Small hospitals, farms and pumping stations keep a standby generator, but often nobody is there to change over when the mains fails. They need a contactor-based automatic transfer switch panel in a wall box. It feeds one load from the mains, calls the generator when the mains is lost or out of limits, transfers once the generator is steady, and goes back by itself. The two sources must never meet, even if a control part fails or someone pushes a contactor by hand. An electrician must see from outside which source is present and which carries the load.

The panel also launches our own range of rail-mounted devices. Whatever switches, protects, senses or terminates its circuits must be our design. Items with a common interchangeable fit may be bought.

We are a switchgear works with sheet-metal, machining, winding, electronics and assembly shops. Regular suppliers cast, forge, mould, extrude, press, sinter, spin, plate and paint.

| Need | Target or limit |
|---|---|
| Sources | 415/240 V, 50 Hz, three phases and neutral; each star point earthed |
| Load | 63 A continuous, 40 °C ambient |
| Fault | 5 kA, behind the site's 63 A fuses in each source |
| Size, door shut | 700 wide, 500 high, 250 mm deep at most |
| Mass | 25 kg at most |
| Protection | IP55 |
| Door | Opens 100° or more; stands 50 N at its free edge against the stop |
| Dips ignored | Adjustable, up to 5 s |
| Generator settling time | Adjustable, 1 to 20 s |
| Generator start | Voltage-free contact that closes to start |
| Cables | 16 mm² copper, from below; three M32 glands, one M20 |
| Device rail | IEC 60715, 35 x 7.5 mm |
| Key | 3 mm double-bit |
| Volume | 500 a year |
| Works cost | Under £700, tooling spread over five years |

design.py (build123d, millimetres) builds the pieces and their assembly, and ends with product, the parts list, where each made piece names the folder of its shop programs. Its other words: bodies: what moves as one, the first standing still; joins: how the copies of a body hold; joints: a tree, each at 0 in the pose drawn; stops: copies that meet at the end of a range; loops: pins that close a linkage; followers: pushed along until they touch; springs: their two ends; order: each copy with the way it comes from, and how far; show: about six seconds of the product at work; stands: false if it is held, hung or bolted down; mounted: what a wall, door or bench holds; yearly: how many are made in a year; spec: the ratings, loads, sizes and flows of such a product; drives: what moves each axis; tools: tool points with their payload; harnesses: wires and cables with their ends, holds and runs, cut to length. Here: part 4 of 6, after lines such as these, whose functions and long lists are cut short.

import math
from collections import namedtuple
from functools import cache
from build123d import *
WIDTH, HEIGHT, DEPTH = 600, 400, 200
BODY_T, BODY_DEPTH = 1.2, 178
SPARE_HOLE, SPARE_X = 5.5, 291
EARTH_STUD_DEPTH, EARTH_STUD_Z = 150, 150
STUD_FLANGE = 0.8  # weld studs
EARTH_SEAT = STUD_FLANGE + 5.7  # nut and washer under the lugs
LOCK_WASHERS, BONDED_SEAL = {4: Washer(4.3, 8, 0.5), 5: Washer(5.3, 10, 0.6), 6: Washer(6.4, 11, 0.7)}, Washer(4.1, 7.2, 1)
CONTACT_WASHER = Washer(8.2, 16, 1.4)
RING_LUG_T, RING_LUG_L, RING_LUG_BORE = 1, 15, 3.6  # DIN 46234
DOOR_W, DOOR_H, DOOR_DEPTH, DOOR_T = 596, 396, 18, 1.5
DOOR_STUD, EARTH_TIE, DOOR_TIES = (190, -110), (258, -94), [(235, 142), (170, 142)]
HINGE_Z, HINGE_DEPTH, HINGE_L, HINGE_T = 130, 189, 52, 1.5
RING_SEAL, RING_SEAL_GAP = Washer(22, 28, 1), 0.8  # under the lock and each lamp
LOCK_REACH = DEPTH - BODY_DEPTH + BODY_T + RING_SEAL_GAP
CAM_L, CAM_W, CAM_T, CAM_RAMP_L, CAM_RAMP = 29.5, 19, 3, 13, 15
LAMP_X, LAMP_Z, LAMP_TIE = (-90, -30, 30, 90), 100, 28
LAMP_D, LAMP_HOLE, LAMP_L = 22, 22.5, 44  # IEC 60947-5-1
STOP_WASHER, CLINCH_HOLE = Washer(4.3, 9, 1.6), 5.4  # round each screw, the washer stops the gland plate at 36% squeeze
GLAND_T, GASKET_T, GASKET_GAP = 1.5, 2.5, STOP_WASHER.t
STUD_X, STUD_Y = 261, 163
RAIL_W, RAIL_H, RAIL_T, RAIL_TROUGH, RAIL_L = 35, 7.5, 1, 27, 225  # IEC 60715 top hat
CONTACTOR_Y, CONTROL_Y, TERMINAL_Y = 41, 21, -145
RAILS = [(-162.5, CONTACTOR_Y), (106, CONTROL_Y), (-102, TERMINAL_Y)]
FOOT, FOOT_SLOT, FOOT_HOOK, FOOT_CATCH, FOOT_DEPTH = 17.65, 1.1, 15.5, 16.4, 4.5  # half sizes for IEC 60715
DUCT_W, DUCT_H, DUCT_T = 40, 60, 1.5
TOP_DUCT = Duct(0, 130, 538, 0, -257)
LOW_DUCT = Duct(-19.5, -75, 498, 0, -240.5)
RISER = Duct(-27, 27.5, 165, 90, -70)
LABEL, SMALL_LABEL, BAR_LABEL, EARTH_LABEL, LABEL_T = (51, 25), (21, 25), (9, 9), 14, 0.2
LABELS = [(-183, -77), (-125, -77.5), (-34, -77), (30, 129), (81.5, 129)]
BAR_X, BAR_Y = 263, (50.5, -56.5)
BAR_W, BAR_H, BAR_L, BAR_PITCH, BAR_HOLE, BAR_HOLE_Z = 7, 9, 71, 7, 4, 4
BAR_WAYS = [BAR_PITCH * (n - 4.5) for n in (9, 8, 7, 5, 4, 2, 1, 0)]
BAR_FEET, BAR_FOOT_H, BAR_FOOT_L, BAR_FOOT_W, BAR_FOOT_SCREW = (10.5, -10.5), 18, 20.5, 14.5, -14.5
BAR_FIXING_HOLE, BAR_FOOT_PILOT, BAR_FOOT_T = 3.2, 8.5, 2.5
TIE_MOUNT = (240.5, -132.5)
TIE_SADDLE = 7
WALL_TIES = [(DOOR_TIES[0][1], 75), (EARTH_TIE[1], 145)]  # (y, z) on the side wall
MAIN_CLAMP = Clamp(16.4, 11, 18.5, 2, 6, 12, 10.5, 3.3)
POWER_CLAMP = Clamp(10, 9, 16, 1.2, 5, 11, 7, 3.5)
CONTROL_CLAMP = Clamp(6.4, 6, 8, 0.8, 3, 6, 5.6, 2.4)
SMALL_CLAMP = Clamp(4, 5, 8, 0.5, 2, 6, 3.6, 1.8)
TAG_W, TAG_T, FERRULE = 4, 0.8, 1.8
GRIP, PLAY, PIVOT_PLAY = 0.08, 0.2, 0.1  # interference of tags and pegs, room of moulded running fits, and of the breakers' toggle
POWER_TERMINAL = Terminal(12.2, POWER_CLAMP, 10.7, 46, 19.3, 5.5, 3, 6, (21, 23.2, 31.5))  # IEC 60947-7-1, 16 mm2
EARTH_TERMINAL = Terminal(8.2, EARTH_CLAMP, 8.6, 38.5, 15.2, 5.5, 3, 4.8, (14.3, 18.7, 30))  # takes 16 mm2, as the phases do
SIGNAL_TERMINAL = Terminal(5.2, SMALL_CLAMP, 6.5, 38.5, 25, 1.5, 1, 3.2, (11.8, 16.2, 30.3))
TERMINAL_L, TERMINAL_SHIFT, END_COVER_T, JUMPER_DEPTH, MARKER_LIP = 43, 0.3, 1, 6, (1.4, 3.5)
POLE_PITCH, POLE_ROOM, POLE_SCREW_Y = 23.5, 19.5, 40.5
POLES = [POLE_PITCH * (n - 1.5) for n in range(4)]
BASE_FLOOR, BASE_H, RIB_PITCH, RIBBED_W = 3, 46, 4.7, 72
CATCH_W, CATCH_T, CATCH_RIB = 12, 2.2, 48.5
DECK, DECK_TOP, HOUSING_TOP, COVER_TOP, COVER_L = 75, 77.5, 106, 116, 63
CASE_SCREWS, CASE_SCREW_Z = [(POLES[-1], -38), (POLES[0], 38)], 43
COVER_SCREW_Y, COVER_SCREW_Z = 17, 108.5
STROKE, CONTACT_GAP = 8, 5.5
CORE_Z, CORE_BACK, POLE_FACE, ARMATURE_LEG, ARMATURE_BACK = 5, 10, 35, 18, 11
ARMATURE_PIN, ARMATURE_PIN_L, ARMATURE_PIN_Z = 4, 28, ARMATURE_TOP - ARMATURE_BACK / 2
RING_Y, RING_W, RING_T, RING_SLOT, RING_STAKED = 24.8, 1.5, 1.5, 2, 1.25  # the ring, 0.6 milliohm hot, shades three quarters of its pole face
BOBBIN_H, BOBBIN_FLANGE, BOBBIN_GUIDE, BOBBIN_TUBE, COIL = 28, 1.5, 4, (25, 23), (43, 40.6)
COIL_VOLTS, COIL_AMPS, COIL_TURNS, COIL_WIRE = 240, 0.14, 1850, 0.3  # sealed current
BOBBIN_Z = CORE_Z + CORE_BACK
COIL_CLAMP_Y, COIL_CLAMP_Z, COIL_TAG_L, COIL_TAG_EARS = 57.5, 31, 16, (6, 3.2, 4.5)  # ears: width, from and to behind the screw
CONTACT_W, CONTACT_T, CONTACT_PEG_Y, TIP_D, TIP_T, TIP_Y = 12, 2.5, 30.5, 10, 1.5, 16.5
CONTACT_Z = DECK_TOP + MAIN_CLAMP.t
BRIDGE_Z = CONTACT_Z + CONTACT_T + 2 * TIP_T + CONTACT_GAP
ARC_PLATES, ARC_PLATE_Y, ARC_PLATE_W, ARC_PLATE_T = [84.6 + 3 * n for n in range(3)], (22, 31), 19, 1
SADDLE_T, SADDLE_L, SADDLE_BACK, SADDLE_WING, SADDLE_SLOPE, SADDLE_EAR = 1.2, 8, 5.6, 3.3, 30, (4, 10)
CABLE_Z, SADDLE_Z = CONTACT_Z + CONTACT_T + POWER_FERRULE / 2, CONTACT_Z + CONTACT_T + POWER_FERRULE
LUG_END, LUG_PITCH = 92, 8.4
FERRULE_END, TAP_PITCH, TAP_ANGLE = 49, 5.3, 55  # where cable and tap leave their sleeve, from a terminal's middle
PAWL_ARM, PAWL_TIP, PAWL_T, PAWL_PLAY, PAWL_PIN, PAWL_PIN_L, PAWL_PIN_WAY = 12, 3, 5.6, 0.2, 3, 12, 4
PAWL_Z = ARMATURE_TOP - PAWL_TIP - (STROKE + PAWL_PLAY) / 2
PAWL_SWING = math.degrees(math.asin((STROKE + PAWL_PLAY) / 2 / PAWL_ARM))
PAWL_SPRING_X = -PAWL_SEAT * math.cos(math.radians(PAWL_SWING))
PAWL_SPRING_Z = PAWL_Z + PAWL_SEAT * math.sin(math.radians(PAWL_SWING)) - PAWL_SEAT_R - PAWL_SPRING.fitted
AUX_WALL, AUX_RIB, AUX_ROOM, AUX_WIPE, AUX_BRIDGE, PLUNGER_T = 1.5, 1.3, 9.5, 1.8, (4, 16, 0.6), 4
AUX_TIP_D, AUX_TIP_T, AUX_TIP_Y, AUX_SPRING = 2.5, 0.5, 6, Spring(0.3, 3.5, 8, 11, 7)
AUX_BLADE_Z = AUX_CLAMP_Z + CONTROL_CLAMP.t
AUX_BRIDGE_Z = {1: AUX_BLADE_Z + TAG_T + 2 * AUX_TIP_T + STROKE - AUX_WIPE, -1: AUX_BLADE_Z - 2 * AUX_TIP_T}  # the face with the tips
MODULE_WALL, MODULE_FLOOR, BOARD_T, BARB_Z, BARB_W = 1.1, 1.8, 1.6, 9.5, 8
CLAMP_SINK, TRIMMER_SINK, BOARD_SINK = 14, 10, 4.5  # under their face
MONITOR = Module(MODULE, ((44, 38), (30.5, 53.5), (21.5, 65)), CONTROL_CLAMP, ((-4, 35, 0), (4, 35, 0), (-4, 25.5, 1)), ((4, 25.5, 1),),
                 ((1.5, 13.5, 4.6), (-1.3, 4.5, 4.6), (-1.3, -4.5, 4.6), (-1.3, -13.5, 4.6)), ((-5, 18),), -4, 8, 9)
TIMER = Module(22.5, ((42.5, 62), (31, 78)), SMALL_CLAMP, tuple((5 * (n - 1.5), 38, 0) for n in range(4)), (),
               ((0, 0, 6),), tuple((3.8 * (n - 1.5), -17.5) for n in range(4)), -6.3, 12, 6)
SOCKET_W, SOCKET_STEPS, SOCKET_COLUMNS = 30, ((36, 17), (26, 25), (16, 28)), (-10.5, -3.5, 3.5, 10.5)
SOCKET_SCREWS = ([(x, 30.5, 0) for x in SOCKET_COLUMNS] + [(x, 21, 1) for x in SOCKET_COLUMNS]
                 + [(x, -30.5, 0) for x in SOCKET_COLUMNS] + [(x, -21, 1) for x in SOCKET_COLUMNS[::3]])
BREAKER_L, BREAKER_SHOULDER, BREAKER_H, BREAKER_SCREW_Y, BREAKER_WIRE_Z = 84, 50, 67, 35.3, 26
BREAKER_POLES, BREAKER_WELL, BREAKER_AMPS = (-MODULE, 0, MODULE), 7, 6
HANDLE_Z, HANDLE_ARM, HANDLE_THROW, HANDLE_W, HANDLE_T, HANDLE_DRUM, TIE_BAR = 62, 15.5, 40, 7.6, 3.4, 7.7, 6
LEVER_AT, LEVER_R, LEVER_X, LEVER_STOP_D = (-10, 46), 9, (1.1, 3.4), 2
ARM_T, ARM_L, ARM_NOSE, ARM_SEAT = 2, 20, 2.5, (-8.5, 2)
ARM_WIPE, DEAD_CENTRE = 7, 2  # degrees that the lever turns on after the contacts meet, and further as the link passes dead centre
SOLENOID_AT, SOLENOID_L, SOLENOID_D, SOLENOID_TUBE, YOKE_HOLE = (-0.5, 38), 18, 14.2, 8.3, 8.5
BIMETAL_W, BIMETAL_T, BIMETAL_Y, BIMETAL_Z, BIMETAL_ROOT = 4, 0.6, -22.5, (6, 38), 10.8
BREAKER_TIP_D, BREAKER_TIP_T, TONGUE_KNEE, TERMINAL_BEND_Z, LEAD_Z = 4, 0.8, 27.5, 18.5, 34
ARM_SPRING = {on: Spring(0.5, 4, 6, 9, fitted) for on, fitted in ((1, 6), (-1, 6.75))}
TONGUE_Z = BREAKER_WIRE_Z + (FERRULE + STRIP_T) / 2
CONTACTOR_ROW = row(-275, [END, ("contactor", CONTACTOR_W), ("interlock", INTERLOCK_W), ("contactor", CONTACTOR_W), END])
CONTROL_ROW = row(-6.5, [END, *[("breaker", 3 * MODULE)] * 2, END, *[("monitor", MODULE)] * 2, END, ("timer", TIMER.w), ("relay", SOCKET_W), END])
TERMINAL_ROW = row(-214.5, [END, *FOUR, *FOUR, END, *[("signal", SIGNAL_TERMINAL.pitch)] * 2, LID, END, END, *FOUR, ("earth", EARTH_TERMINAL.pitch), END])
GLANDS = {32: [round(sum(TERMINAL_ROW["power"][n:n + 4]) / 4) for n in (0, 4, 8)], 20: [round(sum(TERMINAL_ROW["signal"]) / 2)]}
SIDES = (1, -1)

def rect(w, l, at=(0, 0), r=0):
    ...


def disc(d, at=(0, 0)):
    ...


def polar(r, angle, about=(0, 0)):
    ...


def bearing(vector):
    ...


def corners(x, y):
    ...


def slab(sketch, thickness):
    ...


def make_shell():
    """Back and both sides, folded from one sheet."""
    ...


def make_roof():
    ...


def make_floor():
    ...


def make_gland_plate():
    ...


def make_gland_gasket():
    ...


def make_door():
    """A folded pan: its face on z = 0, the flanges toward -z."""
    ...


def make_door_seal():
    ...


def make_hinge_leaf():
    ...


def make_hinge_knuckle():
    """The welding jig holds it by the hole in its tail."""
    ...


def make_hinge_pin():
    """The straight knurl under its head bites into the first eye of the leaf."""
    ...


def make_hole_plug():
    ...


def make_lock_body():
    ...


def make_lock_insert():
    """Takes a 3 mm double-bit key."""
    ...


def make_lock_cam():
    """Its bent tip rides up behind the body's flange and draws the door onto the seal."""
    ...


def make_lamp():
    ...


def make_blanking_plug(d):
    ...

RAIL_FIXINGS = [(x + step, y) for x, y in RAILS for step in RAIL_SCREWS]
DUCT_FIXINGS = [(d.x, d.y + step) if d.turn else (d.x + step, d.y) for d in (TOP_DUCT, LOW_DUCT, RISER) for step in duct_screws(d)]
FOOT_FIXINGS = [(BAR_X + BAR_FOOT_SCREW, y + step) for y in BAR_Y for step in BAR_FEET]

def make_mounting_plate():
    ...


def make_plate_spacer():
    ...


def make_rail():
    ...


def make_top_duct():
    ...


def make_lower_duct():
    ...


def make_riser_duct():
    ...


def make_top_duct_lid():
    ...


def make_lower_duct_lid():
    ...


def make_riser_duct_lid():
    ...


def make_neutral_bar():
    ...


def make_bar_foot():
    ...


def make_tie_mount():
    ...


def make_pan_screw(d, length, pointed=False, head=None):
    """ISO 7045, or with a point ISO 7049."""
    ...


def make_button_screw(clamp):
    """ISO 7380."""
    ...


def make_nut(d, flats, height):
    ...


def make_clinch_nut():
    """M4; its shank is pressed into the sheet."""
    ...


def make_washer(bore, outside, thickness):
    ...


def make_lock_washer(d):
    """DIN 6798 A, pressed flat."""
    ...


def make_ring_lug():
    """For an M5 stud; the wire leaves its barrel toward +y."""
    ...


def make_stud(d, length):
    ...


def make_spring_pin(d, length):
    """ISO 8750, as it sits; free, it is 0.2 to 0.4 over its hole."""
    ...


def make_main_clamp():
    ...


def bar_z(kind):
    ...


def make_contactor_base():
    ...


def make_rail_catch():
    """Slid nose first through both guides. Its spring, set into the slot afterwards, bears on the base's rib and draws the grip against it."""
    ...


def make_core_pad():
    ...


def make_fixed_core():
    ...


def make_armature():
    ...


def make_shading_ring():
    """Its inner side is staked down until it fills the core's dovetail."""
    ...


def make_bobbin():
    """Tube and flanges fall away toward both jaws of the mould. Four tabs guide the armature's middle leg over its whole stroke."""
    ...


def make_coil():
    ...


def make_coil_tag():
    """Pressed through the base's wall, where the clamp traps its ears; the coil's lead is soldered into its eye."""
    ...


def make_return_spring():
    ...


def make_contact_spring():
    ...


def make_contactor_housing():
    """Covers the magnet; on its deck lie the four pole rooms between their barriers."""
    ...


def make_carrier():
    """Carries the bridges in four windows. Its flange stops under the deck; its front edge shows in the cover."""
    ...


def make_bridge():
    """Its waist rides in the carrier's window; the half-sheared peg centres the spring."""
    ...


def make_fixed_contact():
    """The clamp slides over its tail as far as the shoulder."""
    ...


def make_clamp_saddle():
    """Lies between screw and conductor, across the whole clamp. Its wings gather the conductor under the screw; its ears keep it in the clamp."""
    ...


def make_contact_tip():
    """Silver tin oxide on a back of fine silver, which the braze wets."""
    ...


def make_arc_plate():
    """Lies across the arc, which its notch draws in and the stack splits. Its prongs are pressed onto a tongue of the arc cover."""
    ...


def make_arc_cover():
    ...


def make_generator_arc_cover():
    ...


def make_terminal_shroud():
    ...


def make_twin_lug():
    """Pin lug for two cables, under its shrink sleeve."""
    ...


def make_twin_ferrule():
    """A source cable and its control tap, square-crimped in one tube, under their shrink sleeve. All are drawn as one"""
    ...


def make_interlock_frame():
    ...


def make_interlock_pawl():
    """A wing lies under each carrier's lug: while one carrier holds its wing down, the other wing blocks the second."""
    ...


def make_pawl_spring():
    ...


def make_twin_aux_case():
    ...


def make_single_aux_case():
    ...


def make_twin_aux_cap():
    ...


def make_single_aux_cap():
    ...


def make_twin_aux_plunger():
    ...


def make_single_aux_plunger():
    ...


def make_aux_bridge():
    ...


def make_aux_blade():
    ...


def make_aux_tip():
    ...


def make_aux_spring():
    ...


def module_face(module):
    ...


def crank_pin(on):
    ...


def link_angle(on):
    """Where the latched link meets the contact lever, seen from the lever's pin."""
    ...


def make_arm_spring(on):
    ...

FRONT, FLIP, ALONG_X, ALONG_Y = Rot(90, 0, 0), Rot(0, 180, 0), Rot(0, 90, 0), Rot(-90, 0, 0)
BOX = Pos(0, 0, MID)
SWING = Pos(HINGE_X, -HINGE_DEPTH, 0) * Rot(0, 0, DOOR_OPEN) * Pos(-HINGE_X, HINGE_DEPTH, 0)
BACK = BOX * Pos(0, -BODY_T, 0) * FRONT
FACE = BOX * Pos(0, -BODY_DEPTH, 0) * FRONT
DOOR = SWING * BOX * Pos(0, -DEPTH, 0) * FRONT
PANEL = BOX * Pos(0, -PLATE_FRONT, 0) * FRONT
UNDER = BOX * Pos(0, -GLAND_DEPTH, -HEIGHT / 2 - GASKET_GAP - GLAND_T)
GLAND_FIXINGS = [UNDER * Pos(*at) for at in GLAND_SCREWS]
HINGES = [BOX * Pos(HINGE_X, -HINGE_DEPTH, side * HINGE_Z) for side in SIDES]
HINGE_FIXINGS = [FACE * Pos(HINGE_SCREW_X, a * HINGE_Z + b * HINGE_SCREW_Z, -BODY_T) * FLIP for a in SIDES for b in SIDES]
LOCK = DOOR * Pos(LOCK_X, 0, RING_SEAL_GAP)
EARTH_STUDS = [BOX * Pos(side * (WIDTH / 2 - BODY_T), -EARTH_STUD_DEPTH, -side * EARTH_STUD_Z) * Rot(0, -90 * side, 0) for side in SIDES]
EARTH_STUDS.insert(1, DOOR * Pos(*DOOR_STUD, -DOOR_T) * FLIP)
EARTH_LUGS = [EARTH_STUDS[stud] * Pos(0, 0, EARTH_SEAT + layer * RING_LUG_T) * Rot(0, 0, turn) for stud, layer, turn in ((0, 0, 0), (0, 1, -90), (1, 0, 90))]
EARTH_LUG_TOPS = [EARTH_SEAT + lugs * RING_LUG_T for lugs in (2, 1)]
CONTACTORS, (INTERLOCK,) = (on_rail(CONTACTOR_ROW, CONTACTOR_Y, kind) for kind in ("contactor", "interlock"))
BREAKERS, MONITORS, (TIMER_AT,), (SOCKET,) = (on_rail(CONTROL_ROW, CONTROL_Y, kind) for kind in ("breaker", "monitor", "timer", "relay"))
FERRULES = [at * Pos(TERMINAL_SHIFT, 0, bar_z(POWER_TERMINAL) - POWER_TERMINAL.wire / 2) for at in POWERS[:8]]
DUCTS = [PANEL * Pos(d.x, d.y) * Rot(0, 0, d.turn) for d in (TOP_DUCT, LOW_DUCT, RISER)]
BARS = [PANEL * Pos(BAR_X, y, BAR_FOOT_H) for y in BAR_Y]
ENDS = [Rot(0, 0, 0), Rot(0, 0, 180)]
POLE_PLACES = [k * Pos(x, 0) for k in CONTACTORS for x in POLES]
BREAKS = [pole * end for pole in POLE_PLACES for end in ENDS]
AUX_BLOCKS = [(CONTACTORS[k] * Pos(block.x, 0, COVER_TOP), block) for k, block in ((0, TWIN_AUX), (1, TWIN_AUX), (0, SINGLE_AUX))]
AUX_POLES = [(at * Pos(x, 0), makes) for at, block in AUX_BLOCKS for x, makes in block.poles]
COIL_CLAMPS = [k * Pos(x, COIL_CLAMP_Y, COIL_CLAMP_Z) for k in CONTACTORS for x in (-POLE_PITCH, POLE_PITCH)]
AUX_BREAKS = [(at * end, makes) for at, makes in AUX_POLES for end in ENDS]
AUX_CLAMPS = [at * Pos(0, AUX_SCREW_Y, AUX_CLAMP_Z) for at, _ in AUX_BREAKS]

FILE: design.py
# The mains breaker is on (+1) and the generator breaker off (-1)
Pole = namedtuple("Pole", "on case handle link lever arm solenoid")


def breaker_pole(case, on):
    pin, turn = case * Pos(0, *LEVER_AT), link_angle(on) - link_angle(1)
    crank, seat = crank_pin(on), polar(LEVER_R, link_angle(on), LEVER_AT)
    return Pole(on, case, case * Pos(0, 0, HANDLE_Z) * Rot(-on * HANDLE_THROW, 0, 0), case * Pos(0, crank.X, crank.Y) * Rot(bearing(seat - crank), 0, 0),
                pin * Rot(turn, 0, 0), pin * Rot(min(turn + ARM_WIPE, 0), 0, 0), case * Pos(0, *SOLENOID_AT) * ALONG_Y)


Q_POLES = [breaker_pole(at * Pos(x, 0), on) for at, on in zip(BREAKERS, SIDES) for x in BREAKER_POLES]
ON_POLES, OFF_POLES, MIDDLE_POLES, CLIP_POLES = Q_POLES[:3], Q_POLES[3:], Q_POLES[1::3], [pole for n, pole in enumerate(Q_POLES) if n % 3 != 1]
COUPLED_POLES, FOLLOWING_POLES = ON_POLES[:-1] + OFF_POLES[:-1], ON_POLES[1:] + OFF_POLES[1:]
ARM_SPRING_CAP = Pos(0, ARM_SEAT[0], ARM_SEAT[1] + ARM_SPRING[1].fitted) * FLIP
BREAKER_ENDS = [pole.case * Pos(0, side * BREAKER_SCREW_Y, TONGUE_Z) for pole in Q_POLES for side in SIDES]


def module_clamps(places, module):
    return [at * Pos(x, side * y, module.steps[step][1] - CLAMP_SINK) for at in places for side in SIDES for x, y, step in module.terminals]


def module_tags(places, module, n):
    """The tags in line with terminal n; those of the lower end lie on their other face."""
    return [at * Pos(0, side * y, module.steps[step][1] - CLAMP_SINK + module.clamp.t + TAG_T * (side < 0)) * Rot(90 - 90 * side, 0, 0)
            for at in places for side in SIDES for x, y, step in module.terminals if x == module.terminals[n][0]]


def terminal_clamps(places, kind):
    return [at * Pos(TERMINAL_SHIFT, side * kind.span, kind.cage_z) for at in places for side in SIDES]


def terminal_screws(places, kind):
    return [at * Pos(0, 0, kind.clamp.t + kind.wire + kind.bar_t + kind.clamp.screw) for at in terminal_clamps(places, kind)]


def tight(clamp):
    """A clamp's screw, run down on tag and ferrule."""
    return Pos(0, 0, clamp.t + TAG_T + FERRULE + clamp.screw)


def dials(places, module, which):
    return [at * Pos(x, y, module_face(module) - TRIMMER_SINK) for at in places for x, y, _ in module.dials[which]]


def board_place(module):
    return Plane.YZ.offset(module.board_x - BOARD_T).location


MONITOR_CLAMPS, TIMER_CLAMPS = module_clamps(MONITORS, MONITOR), module_clamps([TIMER_AT], TIMER)
DELAY_DIALS, LIMIT_DIALS, TIMER_DIALS = dials(MONITORS, MONITOR, slice(1)), dials(MONITORS, MONITOR, slice(1, 4)), dials([TIMER_AT], TIMER, slice(1))


def point(place, x=0, y=0, z=0):
    return [round(v, 2) for v in (place * Pos(x, y, z)).position]


def way(place, x=0, y=0, z=0):
    return [round(v, 5) for v in (place * Pos(x, y, z)).position - place.position]


# ================================================================ Wiring
# Supplies: mains (ML1 to ML3, MN) and generator (GL1 to GL3, GN), each 415/240 V, 50 Hz, 63 A, earthed at its star point and fused upstream.
# Power: source terminals - bottom of its contactor; the tops are looped pole to pole and feed the load terminals.
# Control: each source is tapped at its terminals for a 6 A breaker, a voltage monitor and a neutral bar of its own.
#   Mains coil, 0.14 A:     monitor 11-14 - relay pole d (make) - generator auxiliary 21-22 - coil - upper neutral bar.
#   Generator coil, 0.14 A: monitor 11-14 - timer A1-18 - mains auxiliary 21-22 - coil - lower neutral bar.
#   Timer's start input:    lower neutral bar - relay poles a and b (break, in parallel) - B1, which stays within 24 V r.m.s. of that neutral when they open.
#   Mains L1 is thus the only line in the relay: its socket sees that line against a neutral and no more, however the two sources drift. Pole c stays empty.
#   Start signal, free of voltage: terminal 1 - single auxiliary 31-32, which has a case of its own - terminal 2.
#   Lamps: each source live from L1 behind its breaker, each on load from its auxiliary 13-14.
PHASES = (("L1", "red"), ("L2", "yellow"), ("L3", "blue"), ("N", "black"))
POWER_WIRE, TAP_WIRE, CONTROL_WIRE, RATED_AMPS = "16 mm2 black", "1.5 mm2 black", "1 mm2 black", 63  # all are tri-rated 105 C wire to BS 6231, which 63 A in a duct needs
NORTH, SOUTH, EAST, WEST = (0, 1, 0), (0, -1, 0), (1, 0, 0), (-1, 0, 0)
TOP_TRUNK, LOW_TRUNK, TRUNK_Z, FORK_LEAD = 134, -71, 45, 10  # where the control bundle lies in the ducts
CABLE_LEVEL, CABLE_KNEE, CABLE_ARCH = RAIL_H + CABLE_Z, -46, 170
LOOM_Z = RAIL_H + HOUSING_TOP + 8  # the bundle across the contactors' fronts
RING_MARKERS = {"T A1": 8, "T B1": 6, "T 18": 10, "M1 11": 9}  # lengths beyond the red sleeves
LAMPS = ["Green lamp-1", "Red lamp-1", "Green lamp-2", "Red lamp-2"]
LUGS = [f"{colour.capitalize()} twin lug-1" for _, colour in PHASES]
TWIN_FERRULES = [f"{colour.capitalize()} twin ferrule-{source}" for source in (1, 2) for _, colour in PHASES]
MONITOR_PINS, TIMER_PINS = ("L2", "L1", "L3", "12", "14", "11"), ("A1", "B1", "spare", "spare", "18", "A2", "16", "spare")  # in the order of their clamps
MONITOR_TAGS = [name for end in range(4) for name in (f"Short monitor tag-{2 * end + 1}", f"Long monitor tag-{end + 1}", f"Short monitor tag-{2 * end + 2}")]
TIMER_TAGS = [f"{rank} timer tag-{end}" for end in (1, 2) for rank in ("First", "Second", "Third", "Fourth")]


class Harness(dict):
    """One harness; places are given on the mounting plate unless another frame is named."""

    def __init__(self, name, after):
        super().__init__(name=name, after=after, ends={}, holds={}, runs=[], wires=[])

    def fork(self, name, at, along, frame=PANEL, **more):
        self["holds"][name] = {"at": point(frame, *at), "along": way(frame, *along), **more}
        return name

    def run(self, start, points, finish, frame=PANEL, length=0, dressed=True, **more):
        self["runs"].append({"via": [start, length, *[point(frame, *p) for p in points], finish], "dressed": dressed, **more})

    def end(self, name, on, at, out, sleeve=None, by="ferrule", frame=PANEL, **more):
        """A wire's end, with a (colour, length) of shrink sleeve. Gives the name from which the run goes on."""
        self["ends"][name] = {"on": on, "by": by, "at": point(frame, *at), "out": way(frame, *out), **more}
        if not sleeve:
            return name
        mouth = self.fork(f"{name} sleeve", Vector(at) + Vector(out) * sleeve[1], out, frame)
        self.run(name, [], mouth, cover=f"{sleeve[0]} shrink")
        return mouth

    def wire(self, net, start, finish, size=CONTROL_WIRE, amps=0.2):
        self["wires"].append([net, f"{start}.1", f"{finish}.1", size, amps])


def terminal_mouth(use, kind, n):
    return (TERMINAL_ROW[use][n] + TERMINAL_SHIFT, TERMINAL_Y + kind.span + kind.clamp.l / 2 - 2, RAIL_H + bar_z(kind) - kind.wire / 2)


def pole_mouth(n, side):
    return (CONTACTOR_ROW["contactor"][n // 4] + POLES[n % 4], CONTACTOR_Y + side * (POLE_SCREW_Y + 2), CABLE_LEVEL)


def clamp_mouth(place, clamp, side):
    x, y, z = (PANEL.inverse() * place).position
    return (x, y + side * (clamp.l / 2 - 2), z + clamp.t + TAG_T + FERRULE / 2)


def load_cables():
    """For each pole a loop from the mains contactor to the twin lug, and a cable from the lug to the load terminal."""
    loops = ((8, 154, 85), (7, 161, 102), (3, 163, 111), (3, 159, 120))  # lean of the sleeve, crown, level
    lanes = ((122, -38, 12), (122, -35, 24), (131, -28, 12), (131, -18.5, 24))  # in the top duct, in the riser, level
    for p, ((net, colour), (lean, crown, level), (lane, riser, depth)) in enumerate(zip(PHASES, loops, lanes)):
        (x0, y0, z), (x1, _, _), top = pole_mouth(p, 1), pole_mouth(4 + p, 1), CONTACTOR_Y + LUG_END
        loop = Harness(f"Loop {net}", LUGS[p])
        loop.end("pole", f"Fixed contact-{2 * p + 1}", (x0, y0, z), NORTH)
        loop.end("lug", LUGS[p], (x1 - LUG_PITCH / 2, top, z), Vector(-0.55, 0.8, (level - z) / 60).normalized(), by="lead")
        loop.fork("sleeve", (x0 + lean, y0 + 42, z), Vector(lean, 20, 0).normalized())
        loop.run("pole", [(x0, y0 + 21, z)], "sleeve", cover=f"{colour} shrink")
        loop.run("sleeve", [(x0 + 1.7 * lean, y0 + 54, z), (x0 + 40, crown, level), (x1 - 38, crown, level)], "lug")
        loop.wire(net, "pole", "lug", POWER_WIRE, RATED_AMPS)
        load, x, (xt, _, zt) = Harness(f"Load {net}", LUGS[p]), x1 + LUG_PITCH / 2, terminal_mouth("power", POWER_TERMINAL, 8 + p)
        load.end("lug", LUGS[p], (x, top, z), NORTH, by="lead")
        tail = load.end("terminal", f"Power current bar-{9 + p}", terminal_mouth("power", POWER_TERMINAL, 8 + p), NORTH, (colour, 38))
        load.run("lug", [(x, CABLE_ARCH, z), (x, CABLE_ARCH, depth), (x, lane, depth), (riser, lane, depth), (riser, -48, depth), (xt, -83, zt)], tail)
        load.wire(net, "lug", "terminal", POWER_WIRE, RATED_AMPS)
        yield from (loop, load)

def source_cables():
    """For each pole a cable from the source's terminal to the bottom of its contactor."""
    for n in range(8):
        net, colour = "MG"[n // 4] + PHASES[n % 4][0], PHASES[n % 4][1]
        cable, (x, _, z), (xt, _, zt) = Harness(f"Source {net}", LUGS[0]), pole_mouth(n, -1), terminal_mouth("power", POWER_TERMINAL, n)
        cable.end("pole", f"Fixed contact-{2 * n + 2}", pole_mouth(n, -1), SOUTH)
        cable.fork("knee", (x, CABLE_KNEE, z - 21), (0, 0, 1))
        foot = cable.end("terminal", TWIN_FERRULES[n], (0, FERRULE_END, 0), NORTH, by="lead", frame=FERRULES[n])
        cable.run("pole", [(x, CABLE_KNEE, z)], "knee", cover=f"{colour} shrink")
        cable.run("knee", [(x, CABLE_KNEE, zt - 2), (xt, -80, zt)], foot)
        cable.wire(net, "terminal", "pole", POWER_WIRE, RATED_AMPS)
        yield cable


def panel_wiring():
    """The sources' taps and all control wiring: one bundle through the three ducts."""
    h, forks = Harness("Panel", LUGS[0]), {1: set(), -1: set()}
    trunk, wall = {1: TOP_TRUNK, -1: LOW_TRUNK}, {1: TOP_DUCT.y - DUCT_W / 2, -1: LOW_DUCT.y + DUCT_W / 2}

    def trunk_fork(duct, x):
        forks[duct].add(x)
        return h.fork(f"{'top' if duct > 0 else 'low'} {x}", (x, trunk[duct], TRUNK_Z), EAST)

    def before(duct, slot):
        """The fork from which a wire turns out of the bundle toward a slot."""
        x = round(slot - math.copysign(FORK_LEAD, slot - RISER.x))
        return trunk_fork(duct, x if duct > 0 else max(x, -174))

    def drop(name, on, at, side, slot, sleeve, level=None):
        """From a device's terminal through a slot of the duct above (+1) or below it."""
        mouth, gap = h.end(name, on, at, (0, side, 0), sleeve), Vector(slot, wall[side] - side * 3, level or (min(at[2], 52) + TRUNK_Z) / 2)
        if name in RING_MARKERS:
            start = Vector(at) + (0, side * sleeve[1], 0)
            onward = (gap - start).normalized()
            h.run(mouth, [], mouth := h.fork(f"{name} marker", start + onward * RING_MARKERS[name], onward), cover="yellow sleeve")
        h.run(before(side, slot), [(slot, trunk[side], TRUNK_Z), gap], mouth)

    # The taps run under 1 m, in 105 C wire inside the ducts, and so need no fuse of their own (IEC 61439-1, 8.6.4)
    # Each is crimped into one twin ferrule with its source cable, so that the terminal's cage grips a single tube
    for n, ferrule in enumerate(TWIN_FERRULES):
        (x, _, z), beside = terminal_mouth("power", POWER_TERMINAL, n), polar(TAP_PITCH, TAP_ANGLE)
        lane, level = x + beside.X, z + beside.Y
        tap = h.end("MG"[n // 4] + PHASES[n % 4][0], ferrule, (lane, TERMINAL_Y + FERRULE_END, level), NORTH, by="lead")
        h.run(before(-1, lane), [(lane, LOW_TRUNK, TRUNK_Z), (lane, -86, level + 2)], tap)
    for n, slot in enumerate((-80, -70)):
        at = terminal_mouth("signal", SIGNAL_TERMINAL, n)
        h.run(before(-1, slot), [(slot, LOW_TRUNK, TRUNK_Z), (slot, -100, 40)], h.end(f"start {n + 1}", f"Signal current bar-{n + 1}", at, NORTH, ("yellow", 15)))

    # Breakers, monitors, timer and relay
    for n, (upper, lower) in enumerate(zip((13, 33, 43, 63, 83, 103), (10, 30, 40, 60, 80, 100))):
        (k, p), reach = divmod(n, 3), BREAKER_SCREW_Y + POWER_CLAMP.l / 2 - 2
        for side, slot, pin, tongue in ((1, upper, "out", "Coil terminal"), (-1, lower, "in", "Bimetal terminal")):
            at = (CONTROL_ROW["breaker"][k] + BREAKER_POLES[p], CONTROL_Y + side * reach, RAIL_H + BREAKER_WIRE_Z)
            drop(f"Q{k + 1} {pin} {p + 1}", f"{tongue}-{n + 1}", at, side, slot, (PHASES[p][1], 22))
    for k in (0, 1):
        for pin, side, slot, sleeve in (("L3", 1, 123, ("blue", 24)), ("L2", 1, 123, ("yellow", 25)), ("L1", 1, 133, ("red", 25)), ("11", -1, 120, ("yellow", 18) if k else ("red", 22)), ("14", -1, 130, ("red", 23))):
            n = k * len(MONITOR_PINS) + MONITOR_PINS.index(pin)
            drop(f"M{k + 1} {pin}", MONITOR_TAGS[n], clamp_mouth(MONITOR_CLAMPS[n], CONTROL_CLAMP, side), side, slot + 20 * k, sleeve)
    for pin, side, slot, sleeve, level in (("A1", 1, 163, ("red", 21), 49), ("B1", 1, 163, ("red", 21), 45), ("18", -1, 160, ("red", 18), 49), ("A2", -1, 170, ("yellow", 13), 49)):
        n = TIMER_PINS.index(pin)
        drop(f"T {pin}", TIMER_TAGS[n], clamp_mouth(TIMER_CLAMPS[n], SMALL_CLAMP, side), side, slot, sleeve, level)
    for pin, screw, slot, level in (("a break", 0, 183, 40), ("b break", 1, 183, 33), ("d make", 7, 213, 40), ("a", 8, 190, 31), ("b", 9, 190, 36),
                                    ("d", 11, 200, 33), ("A2", 12, 180, 38), ("A1", 13, 210, 38)):
        x, y, step = SOCKET_SCREWS[screw]
        side = 1 if y > 0 else -1
        at = (CONTROL_ROW["relay"][0] + x, CONTROL_Y + y + side * 3, RAIL_H + SOCKET_STEPS[step][1] - 2)
        drop(f"R {pin}", "Relay socket-1", at, side, slot, ("yellow", 15), level)

    # Neutral bars
    level, edge, stem = BAR_FOOT_H + BAR_HOLE_Z, BAR_X - BAR_W / 2, 243
    last, lead = before(1, stem), [(stem, TOP_TRUNK, TRUNK_Z), (stem, 106, level + 1)]
    for n, step in enumerate(BAR_WAYS[:5]):
        y = BAR_Y[0] + step
        if n < 4:
            h.run(last, [] if n else lead, last := h.fork(f"N1 fork {n + 1}", (stem - 2, y + FORK_LEAD, level), NORTH), **({} if n else {"cover": "ties"}))
        h.run(last, [(stem - 2, y, level)], h.end(f"N1 {n + 1}", "Neutral bar-1", (edge + 2, y, level), WEST, ("yellow", 13) if n else None))
    for n, step in enumerate(BAR_WAYS[5:]):
        y = BAR_Y[1] + step
        h.run(trunk_fork(-1, 210), [(218, LOW_TRUNK, TRUNK_Z), (241, y, level)], h.end(f"N2 {n + 1}", "Neutral bar-2", (edge + 2, y, level), WEST, ("yellow", 13)))

    # Coils, and the loom over the contactors to their auxiliary blocks
    for n, clamp in enumerate(COIL_CLAMPS):
        at = clamp_mouth(clamp, CONTROL_CLAMP, 1)
        h.run(before(1, at[0]), [(at[0], TOP_TRUNK, TRUNK_Z)], h.end(f"K{n // 2 + 1} A{n % 2 + 1}", f"Coil tag-{n + 1}", at, NORTH))
    upper, lower, flank, between = CONTACTOR_Y + 37, CONTACTOR_Y - 36, -278, -143
    poles = [(4, "K1 31", "K1 32"), (0, "K1 13", "K1 14"), (1, "K1 21", "K1 22"), (2, "K2 13", "K2 14"), (3, "K2 21", "K2 22")]
    root = h.fork("loom root", (flank - 5, upper + 6, LOOM_Z - 20), (0, 0, 1))
    h.run(trunk_fork(1, -255), [(flank - 6, TOP_TRUNK, TRUNK_Z), (flank - 5, upper + 6, TRUNK_Z + 10)], root, cover="ties")
    ways = {1: (root, [(flank - 5, upper + 2, LOOM_Z)]), -1: (root, [(flank, upper, LOOM_Z), (flank, lower, LOOM_Z)])}
    for n, *names in poles:
        if n == 2:
            split = h.fork("loom split", (between - 24, upper, LOOM_Z), EAST)
            h.run(ways[1][0], [], split, cover="ties")
            ways = {1: (split, []), -1: (split, [(between, upper, LOOM_Z + 6), (between, lower, LOOM_Z + 6)])}
        for e, (side, y, name) in enumerate(zip(SIDES, (upper, lower), names)):
            at = clamp_mouth(AUX_CLAMPS[2 * n + e], CONTROL_CLAMP, side)
            if n % 2 == 0:
                h.run(*ways[side], fork := h.fork(f"{name} fork", (at[0] - 8, y, LOOM_Z), EAST), cover="ties")
                ways[side] = (fork, [])
            h.run(ways[side][0], [(at[0], y, LOOM_Z), (at[0], y, at[2])], h.end(name, f"Auxiliary contact-{2 * n + e + 1}", at, (0, side, 0), ("yellow", 15)))

    # Door loom and lamps
    level = -DOOR_T - TIE_SADDLE - 5
    leave = h.fork("wall tie", (WIDTH / 2 + level, *WALL_TIES[0]), (0, 0, 1), tie="Tie mount-9", after="Hinge pin-2")
    ties = [h.fork(f"door tie {n + 1}", (*at, level), EAST, DOOR, tie=f"Tie mount-{n + 2}", after="Hinge pin-2") for n, at in enumerate(DOOR_TIES)]
    h.run(before(1, stem), [(262, DOOR_TIES[0][1] - 1, TRUNK_Z), (WIDTH / 2 + level, DOOR_TIES[0][1], TRUNK_Z)], leave, cover="spiral")
    h.run(leave, [(266, DOOR_TIES[0][1], 150), (272, DOOR_TIES[0][1], 192)], ties[0], length=178, dressed=False, cover="spiral")
    h.run(ties[0], [], last := ties[1], cover="spiral")
    for n in (3, 2, 1, 0):
        x, y, z = LAMP_X[n], DOOR_TIES[0][1], RING_SEAL_GAP + 6 - LAMP_L
        h.run(last, [], last := h.fork(f"lamp fork {n + 1}", (x + LAMP_TIE, y, level), EAST, DOOR, tie=f"Tie mount-{n + 4}", after="Hinge pin-2"))
        for pin, side in (("X1", 1), ("X2", -1)):
            end = h.end(f"H{n + 1} {pin}", LAMPS[n], (x + side * 4, LAMP_Z + 4, z), NORTH, frame=DOOR, after="Hinge pin-2")
            h.run(last, [(x + side * 4, y, level), (x + side * 4, LAMP_Z + 24, z)], end, DOOR)

    # The bundle from fork to fork, and down the riser
    h.run(trunk_fork(1, 3), [(RISER.x, TOP_TRUNK, TRUNK_Z), (RISER.x, LOW_TRUNK, TRUNK_Z)], trunk_fork(-1, 0), **{"in": "Riser duct-1"})
    for duct, name in ((1, "Top duct-1"), (-1, "Lower duct-1")):
        places = sorted(forks[duct])
        for a, b in zip(places, places[1:]):
            h.run(trunk_fork(duct, a), [], trunk_fork(duct, b), **{"in": name})

    for k, source in ((1, "M"), (2, "G")):
        for p in (1, 2, 3):
            h.wire(f"{source}L{p}", f"{source}L{p}", f"Q{k} in {p}", TAP_WIRE)
            h.wire(f"{source}C{p}", f"Q{k} out {p}", f"M{k} L{p}")
        h.wire(f"{source}N", f"{source}N", f"N{k} 1", TAP_WIRE)
        h.wire(f"{source}C1", f"Q{k} out 1", f"M{k} 11")
    # Two wires that meet at one clamp share a twin ferrule; the three at outlet 1 of each breaker share one of 4 mm2
    for net, *pins in (("MAINS OK", "M1 14", "R d", "R A1"), ("CALL K1", "R d make", "K2 21", "K1 13"), ("K1 COIL", "K2 22", "K1 A1"),
                       ("GEN OK", "M2 14", "T A1"), ("NO MAINS", "R a break", "R b break", "T B1"), ("CALL K2", "T 18", "K1 21", "K2 13"),
                       ("K2 COIL", "K1 22", "K2 A1"), ("START 1", "start 1", "K1 31"), ("START 2", "K1 32", "start 2"),
                       ("MC1", "Q1 out 1", "H1 X1"), ("GC1", "Q2 out 1", "H3 X1"), ("ON MAINS", "K1 14", "H2 X1"), ("ON GEN", "K2 14", "H4 X1"),
                       ("MN", "N1 2", "R A2"), ("MN", "N1 3", "K1 A2"), ("MN", "N1 4", "H1 X2"), ("MN", "N1 5", "H2 X2"),
                       ("GN", "N2 2", "R a", "R b", "T A2"), ("GN", "N2 3", "K2 A2", "H4 X2", "H3 X2")):
        for start, finish in zip(pins, pins[1:]):
            h.wire(net, start, finish)
    return h


def coil_leads():
    """Inside each contactor, from the two ends of the winding to their tags."""
    z, flank = COIL_CLAMP_Z + CONTROL_CLAMP.t + TAG_T / 2, COIL[0] / 2
    for n in range(4):
        k, side = n // 2, -SIDES[n % 2]
        lead = Harness(f"Coil lead {n + 1}", f"Coil tag-{n + 1}")
        lead.end("winding", f"Coil-{k + 1}", (side * flank, 5, z), (side, 0, 0), by="lead", frame=CONTACTORS[k])
        lead.end("tag", f"Coil tag-{n + 1}", (side * POLE_PITCH, COIL_CLAMP_Y - COIL_TAG_L, z), SOUTH, by="solder", frame=CONTACTORS[k])
        lead.run("winding", [(side * (flank + 8), 5, z), (side * (flank + 8), 20, z), (side * POLE_PITCH, 30, z)], "tag", CONTACTORS[k])
        lead.wire(("K1 COIL", "MN", "K2 COIL", "GN")[n], "winding", "tag", "0.25 mm2 white PTFE", COIL_AMPS)
        yield lead


def breaker_leads():
    """Inside each pole, a flexible loop from the top of the bimetal to the flank of the contact arm."""
    for n, pole in enumerate(Q_POLES, 1):
        lead, (k, p) = Harness(f"Breaker lead {n}", f"@thermal release {n}"), divmod(n - 1, 3)
        lead.end("bimetal", f"Bimetal-{n}", (BIMETAL_W / 2, BIMETAL_Y + BIMETAL_T / 2, BIMETAL_Z[1] - 1), (0, 0, -1), by="weld", frame=pole.case)
        lead.end("arm", f"Contact arm-{n}", (ARM_T / 2, 0, LEAD_Z - LEVER_AT[1]), (0, 0, -1), by="weld", frame=pole.arm)
        lead.run("bimetal", [(5, BIMETAL_Y, 22), (5.5, -16, 16), (5, -11, 22)], "arm", pole.case, 48, dressed=False)
        lead.wire(f"{'MG'[k]}L{p + 1}", "bimetal", "arm", "0.75 mm2 brown PTFE flex", BREAKER_AMPS)
        yield lead


def earth_leads():
    """From the earth terminal to the body's stud, and a coiled lead from there to the door."""
    main, bond = Harness("Earth", "Earth lug-1"), Harness("Door earth", "Earth lug-3")
    for n, (lead, name, stud) in enumerate(((main, "stud", 1), (bond, "body", 1), (bond, "door", 2))):
        lead.end(name, f"Earth stud-{stud}", (0, RING_LUG_L, RING_LUG_T + RING_LUG_BORE / 2), NORTH, by="ring M5", frame=EARTH_LUGS[n], drawn=f"Earth lug-{n + 1}")
    (x, y, z), lane, level = terminal_mouth("earth", EARTH_TERMINAL, 0), LOW_DUCT.y - 8, TIE_SADDLE + 2.5
    wall = WIDTH / 2 - BODY_T - level
    foot = main.end("terminal", "Earth current bar-1", (x, y, z), NORTH, ("green", 40))
    main.fork("tie", (*TIE_MOUNT, level), Vector(1, -1).normalized(), tie="Tie mount-1")
    main.run(foot, [(x, lane, z), (40, lane, 12), (231, lane, 12), (235, TIE_MOUNT[1] + 6, level)], "tie")
    main.run("tie", [(TIE_MOUNT[0] + 7, TIE_MOUNT[1] - 6, level), (wall, TIE_MOUNT[1] - 12, level), (wall, -EARTH_STUD_Z, 80)], "stud")
    main.wire("PE", "terminal", "stud", "6 mm2 green-yellow", 0)  # bonds the box: IEC 61439-1 table 3 gives 6 mm2 up to 63 A
    first, last, steps, radius = Vector(274, -87, 220), Vector(298, -99, 262), 42, 12.5  # twelve steps a turn
    coil = [first + (last - first) * (n / steps) + Vector(0, radius).rotate(Axis.Z, 30 * n) for n in range(steps + 1)]
    bond.fork("wall tie", (wall, *WALL_TIES[1]), NORTH, tie="Tie mount-10")
    bond.fork("door tie", (*EARTH_TIE, -DOOR_T - level), NORTH, DOOR, tie="Tie mount-8")
    bond.run("body", [], "wall tie")
    bond.run("wall tie", [(284, -74, 148), (266, -72, 156), (258, -89, 170), (274, -108, 188), (298, -108, 200)], "door tie", length=150, dressed=False)
    bond.run("door tie", [(300, -79, 210), *coil, (312, -110, 260), (316, -110, 242)], "door")  # the first turn flexes and the others swing with the door
    bond.wire("PE", "body", "door", "2.5 mm2 green", 0)
    return main, bond


HARNESSES = [*load_cables(), *source_cables(), panel_wiring(), *coil_leads(), *breaker_leads(), *earth_leads()]

if __name__ == "__main__":
    assembly = Compound(children=[
        BOX * make_shell(),  # Body shell-1
        BOX * make_roof(),  # Roof-1
        BOX * make_floor(),  # Floor-1
        *[BACK * Pos(*at) * make_stud(8, 25) for at in corners(STUD_X, STUD_Y)],  # Plate stud
        *[at * make_stud(5, 20) for at in EARTH_STUDS],  # Earth stud
        *[at * Pos(0, 0, z) * make_nut(5, 8, 4.7) for at, top in zip(EARTH_STUDS, EARTH_LUG_TOPS) for z in (STUD_FLANGE, top + LOCK_WASHERS[5].t)],  # Earth nut
        EARTH_STUDS[2] * Pos(0, 0, STUD_FLANGE) * make_nut(5, 8, 4.7),  # Earth nut-5
        *[at * Pos(0, 0, EARTH_SEAT - 1) * make_washer(5.3, 10, 1) for at in EARTH_STUDS[:2]],  # Earth washer
        *[at * make_ring_lug() for at in EARTH_LUGS],  # Earth lug
        *[at * Pos(0, 0, top) * make_lock_washer(5) for at, top in zip(EARTH_STUDS, EARTH_LUG_TOPS)],  # Earth lock washer
        *[FACE * Pos(-SPARE_X, side * HINGE_Z) * make_hole_plug() for side in SIDES],  # Hole plug
        UNDER * Pos(0, 0, GLAND_T + (GASKET_GAP - GASKET_T) / 2) * make_gland_gasket(),  # Gland gasket-1
        UNDER * make_gland_plate(),  # Gland plate-1
        *[at * Pos(0, 0, GLAND_T + GASKET_GAP + BODY_T) * make_clinch_nut() for at in GLAND_FIXINGS],  # Floor nut
        *[at * Pos(0, 0, GLAND_T) * make_washer(*STOP_WASHER) for at in GLAND_FIXINGS],  # Floor washer
        *[at * FLIP * make_lock_washer(4) for at in GLAND_FIXINGS],  # Floor lock washer
        *[at * FLIP * Pos(0, 0, LOCK_WASHERS[4].t) * make_pan_screw(4, 12) for at in GLAND_FIXINGS],  # Floor screw
        *[UNDER * Pos(x, 0) * make_blanking_plug(32) for x in GLANDS[32]],  # Large blanking plug
        *[UNDER * Pos(x, 0, GLAND_T) * make_nut(32, 41, 7) for x in GLANDS[32]],  # Large plug nut
        *[UNDER * Pos(x, 0) * make_blanking_plug(20) for x in GLANDS[20]],  # Small blanking plug
        *[UNDER * Pos(x, 0, GLAND_T) * make_nut(20, 26, 6) for x in GLANDS[20]],  # Small plug nut
        *[at * make_hinge_leaf() for at in HINGES],  # Hinge leaf
        *[at * make_washer(*BONDED_SEAL) for at in HINGE_FIXINGS],  # Hinge washer
        *[at * Pos(0, 0, BONDED_SEAL.t) * make_pan_screw(4, 6) for at in HINGE_FIXINGS],  # Hinge screw
        *[at * turn * Pos(0, 0, -HINGE_L / 2) * make_hinge_pin() for at, turn in zip(HINGES, (Rot(0, 0, 0), FLIP))],  # Hinge pin
        DOOR * make_door(),  # Door-1
        *[SWING * at * make_hinge_knuckle() for at in HINGES],  # Hinge knuckle
        DOOR * Pos(0, 0, -DOOR_T) * FLIP * make_door_seal(),  # Door seal-1
        LOCK * make_lock_body(),  # Lock body-1
        LOCK * Pos(0, 0, -RING_SEAL_GAP) * make_washer(*RING_SEAL),  # Lock seal-1
        LOCK * Pos(0, 0, -RING_SEAL_GAP - DOOR_T) * FLIP * make_nut(22, 27, 5),  # Lock nut-1
        LOCK * make_lock_insert(),  # Lock insert-1
        LOCK * Pos(0, 0, -LOCK_REACH) * FLIP * make_lock_cam(),  # Lock cam-1
        LOCK * Pos(0, 0, -LOCK_REACH - CAM_T) * FLIP * make_lock_washer(6),  # Cam lock washer-1
        LOCK * Pos(0, 0, -LOCK_REACH - CAM_T - LOCK_WASHERS[6].t) * FLIP * make_pan_screw(6, 10),  # Cam screw-1
        *[DOOR * Pos(x, LAMP_Z, RING_SEAL_GAP) * make_lamp() for x in LAMP_X[::2]],  # Green lamp
        *[DOOR * Pos(x, LAMP_Z, RING_SEAL_GAP) * make_lamp() for x in LAMP_X[1::2]],  # Red lamp
        *[DOOR * Pos(x, LAMP_Z) * make_washer(*RING_SEAL) for x in LAMP_X],  # Lamp seal
        *[DOOR * Pos(x, LAMP_Z, -DOOR_T) * FLIP * make_nut(LAMP_D, 30, 5) for x in LAMP_X],  # Lamp nut
        *[BACK * Pos(*at) * make_plate_spacer() for at in corners(STUD_X, STUD_Y)],  # Plate spacer
        PANEL * make_mounting_plate(),  # Mounting plate-1
        *[PANEL * Pos(*at) * make_washer(*CONTACT_WASHER) for at in corners(STUD_X, STUD_Y)],  # Plate washer
        *[PANEL * Pos(*at, CONTACT_WASHER.t) * make_nut(8, 13, 6.8) for at in corners(STUD_X, STUD_Y)],  # Plate nut
        *[PANEL * Pos(*at, RAIL_H) * make_rail() for at in RAILS],  # DIN rail
        *[PANEL * Pos(*at, RAIL_T) * make_pan_screw(4.2, 9.5, True) for at in RAIL_FIXINGS],  # Rail screw
        DUCTS[0] * make_top_duct(),  # Top duct-1
        DUCTS[1] * make_lower_duct(),  # Lower duct-1
        DUCTS[2] * make_riser_duct(),  # Riser duct-1
        DUCTS[0] * make_top_duct_lid(),  # Top duct lid-1
        DUCTS[1] * make_lower_duct_lid(),  # Lower duct lid-1
        DUCTS[2] * make_riser_duct_lid(),  # Riser duct lid-1
        *[PANEL * Pos(*at, DUCT_T) * make_pan_screw(4.2, 9.5, True) for at in DUCT_FIXINGS],  # Duct screw
        *[PANEL * Pos(*at, DUCT_H) * slab(rect(*LABEL), LABEL_T) for at in LABELS],  # Circuit label
        PANEL * Pos(-80.5, LOW_DUCT.y - 2.5, DUCT_H) * slab(rect(*SMALL_LABEL), LABEL_T),  # Signal label-1
        PANEL * Pos(TERMINAL_ROW["earth"][0], LOW_DUCT.y - 3, DUCT_H) * slab(disc(EARTH_LABEL), LABEL_T),  # Earth label-1
        *[PANEL * Pos(*at) * slab(rect(*BAR_LABEL), LABEL_T) for at in ((242.5, 24), (249, -92))],  # Neutral label
        *[PANEL * Pos(BAR_X, y + step) * make_bar_foot() for y in BAR_Y for step in BAR_FEET],  # Neutral bar foot
        *[PANEL * Pos(*at, BAR_FOOT_T) * make_pan_screw(4.2, 9.5, True) for at in FOOT_FIXINGS],  # Foot screw
        *[at * make_neutral_bar() for at in BARS],  # Neutral bar
        *[at * Pos(0, y, BAR_H) * make_pan_screw(2.9, 16, True) for at in BARS for y in BAR_FEET],  # Bar fixing screw
        *[at * Pos(0, y, BAR_HOLE_Z + 8) * make_pan_screw(3, 8) for at in BARS for y in BAR_WAYS],  # Neutral screw
        PANEL * Pos(*TIE_MOUNT) * make_tie_mount(),  # Tie mount-1
        *[DOOR * Pos(*at, -DOOR_T) * FLIP * make_tie_mount() for at in DOOR_TIES + [(x + LAMP_TIE, DOOR_TIES[0][1]) for x in LAMP_X] + [EARTH_TIE]],  # Tie mount
        *[PANEL * Pos(WIDTH / 2 - BODY_T, *at) * Rot(0, -90, 0) * make_tie_mount() for at in WALL_TIES],  # Tie mount
        *[at * make_contactor_base() for at in CONTACTORS],  # Contactor base
        *[at * make_rail_catch() for at in CONTACTORS],  # Rail catch
        *[at * Pos(0, -CATCH_RIB, -FOOT_SLOT - CATCH_T / 2) * ALONG_Y * make_arm_spring(-1) for at in CONTACTORS],  # Catch spring
        *[at * Pos(0, 0, BASE_FLOOR) * make_core_pad() for at in CONTACTORS],  # Core pad
        *[at * Pos(0, 0, POLE_FACE) * make_fixed_core() for at in CONTACTORS],  # Fixed core
        *[at * end * Pos(0, 0, POLE_FACE - RING_SLOT) * make_shading_ring() for at in CONTACTORS for end in ENDS],  # Shading ring
        *[at * Pos(0, 0, BOBBIN_Z) * make_bobbin() for at in CONTACTORS],  # Bobbin
        *[at * Pos(0, 0, BOBBIN_Z) * make_coil() for at in CONTACTORS],  # Coil
        *[at * Pos(0, 0, CONTROL_CLAMP.t) * make_coil_tag() for at in COIL_CLAMPS],  # Coil tag
        *[at * Pos(0, 0, BOBBIN_Z + BOBBIN_H) * make_return_spring() for at in CONTACTORS],  # Return spring
        *[at * Pos(0, 0, POLE_FACE + STROKE) * FLIP * make_armature() for at in CONTACTORS],  # Armature
        *[at * Pos(-ARMATURE_PIN_L / 2, 0, ARMATURE_PIN_Z) * ALONG_X * make_spring_pin(ARMATURE_PIN + GRIP / 2, ARMATURE_PIN_L) for at in CONTACTORS],  # Armature pin
        *[at * make_carrier() for at in CONTACTORS],  # Contact carrier
        *[at * make_contactor_housing() for at in CONTACTORS],  # Contactor housing
        *[k * Pos(*at, CASE_SCREW_Z) * FLIP * make_pan_screw(3.5, 13, True) for k in CONTACTORS for at in CASE_SCREWS],  # Case screw
        *[at * Pos(0, 0, CONTACT_Z) * make_fixed_contact() for at in BREAKS],  # Fixed contact
        *[at * Pos(0, TIP_Y, CONTACT_Z + CONTACT_T) * make_contact_tip() for at in BREAKS],  # Fixed tip
        *[at * Pos(0, POLE_SCREW_Y, DECK_TOP) * make_main_clamp() for at in BREAKS],  # Main clamp
        *[at * Pos(0, POLE_SCREW_Y, SADDLE_Z) * make_clamp_saddle() for at in BREAKS],  # Clamp saddle
        *[at * Pos(0, POLE_SCREW_Y, SADDLE_Z + SADDLE_T + MAIN_CLAMP.screw) * make_button_screw(MAIN_CLAMP) for at in BREAKS],  # Main clamp screw
        *[at * Pos(0, 0, BRIDGE_Z) * make_bridge() for at in POLE_PLACES],  # Contact bridge
        *[at * Pos(0, TIP_Y, BRIDGE_Z) * FLIP * make_contact_tip() for at in BREAKS],  # Moving tip
        *[at * Pos(0, 0, BRIDGE_Z + CONTACT_T) * make_contact_spring() for at in POLE_PLACES],  # Contact spring
        *[at * Pos(0, 0, z) * make_arc_plate() for at in BREAKS for z in ARC_PLATES],  # Arc plate
        CONTACTORS[0] * make_arc_cover(),  # Arc cover-1
        CONTACTORS[1] * make_generator_arc_cover(),  # Generator arc cover-1
        *[at * Pos(0, side * COVER_SCREW_Y, COVER_SCREW_Z) * make_pan_screw(2.9, 9.5, True) for at in CONTACTORS for side in SIDES],  # Cover screw
        *[at * end * make_terminal_shroud() for at in CONTACTORS for end in ENDS],  # Terminal shroud
        POLE_PLACES[4] * Pos(0, 0, CABLE_Z) * make_twin_lug(),  # Red twin lug-1
        POLE_PLACES[5] * Pos(0, 0, CABLE_Z) * make_twin_lug(),  # Yellow twin lug-1
        POLE_PLACES[6] * Pos(0, 0, CABLE_Z) * make_twin_lug(),  # Blue twin lug-1
        POLE_PLACES[7] * Pos(0, 0, CABLE_Z) * make_twin_lug(),  # Black twin lug-1
        *[at * make_twin_ferrule() for at in FERRULES[0::4]],  # Red twin ferrule
        *[at * make_twin_ferrule() for at in FERRULES[1::4]],  # Yellow twin ferrule
        *[at * make_twin_ferrule() for at in FERRULES[2::4]],  # Blue twin ferrule
        *[at * make_twin_ferrule() for at in FERRULES[3::4]],  # Black twin ferrule
        INTERLOCK * make_interlock_frame(),  # Interlock frame-1
        INTERLOCK * Pos(0, 0, PAWL_Z) * Rot(0, PAWL_SWING, 0) * make_interlock_pawl(),  # Interlock pawl-1
        INTERLOCK * Pos(0, PAWL_PIN_L / 2, PAWL_Z) * FRONT * make_spring_pin(PAWL_PIN + GRIP / 2, PAWL_PIN_L),  # Pawl pin-1
        INTERLOCK * Pos(PAWL_SPRING_X, 0, PAWL_SPRING_Z) * make_pawl_spring(),  # Pawl spring-1
        *[at * make_twin_aux_case() for at, _ in AUX_BLOCKS[:2]],  # Twin auxiliary case
        *[at * make_twin_aux_cap() for at, _ in AUX_BLOCKS[:2]],  # Twin auxiliary cap
        *[at * make_twin_aux_plunger() for at, _ in AUX_BLOCKS[:2]],  # Twin auxiliary plunger
        AUX_BLOCKS[2][0] * make_single_aux_case(),  # Single auxiliary case-1
        AUX_BLOCKS[2][0] * make_single_aux_cap(),  # Single auxiliary cap-1
        AUX_BLOCKS[2][0] * make_single_aux_plunger(),  # Single auxiliary plunger-1

        *[at * Pos(0, 0, AUX_BRIDGE_Z[makes]) * Rot(0, 90 - 90 * makes, 0) * make_aux_bridge() for at, makes in AUX_POLES],  # Auxiliary bridge
        *[at * Pos(0, 0, AUX_BRIDGE_Z[makes] + makes * AUX_BRIDGE[2]) * Rot(0, 90 - 90 * makes, 0) * make_aux_spring() for at, makes in AUX_POLES],  # Auxiliary spring
        *[at * Pos(0, 0, CONTROL_CLAMP.t) * make_aux_blade() for at in AUX_CLAMPS],  # Auxiliary contact
        *[at * Pos(0, AUX_TIP_Y, AUX_BLADE_Z + TAG_T * (makes > 0)) * Rot(0, 90 - 90 * makes, 0) * make_aux_tip() for at, makes in AUX_BREAKS],  # Fixed auxiliary tip
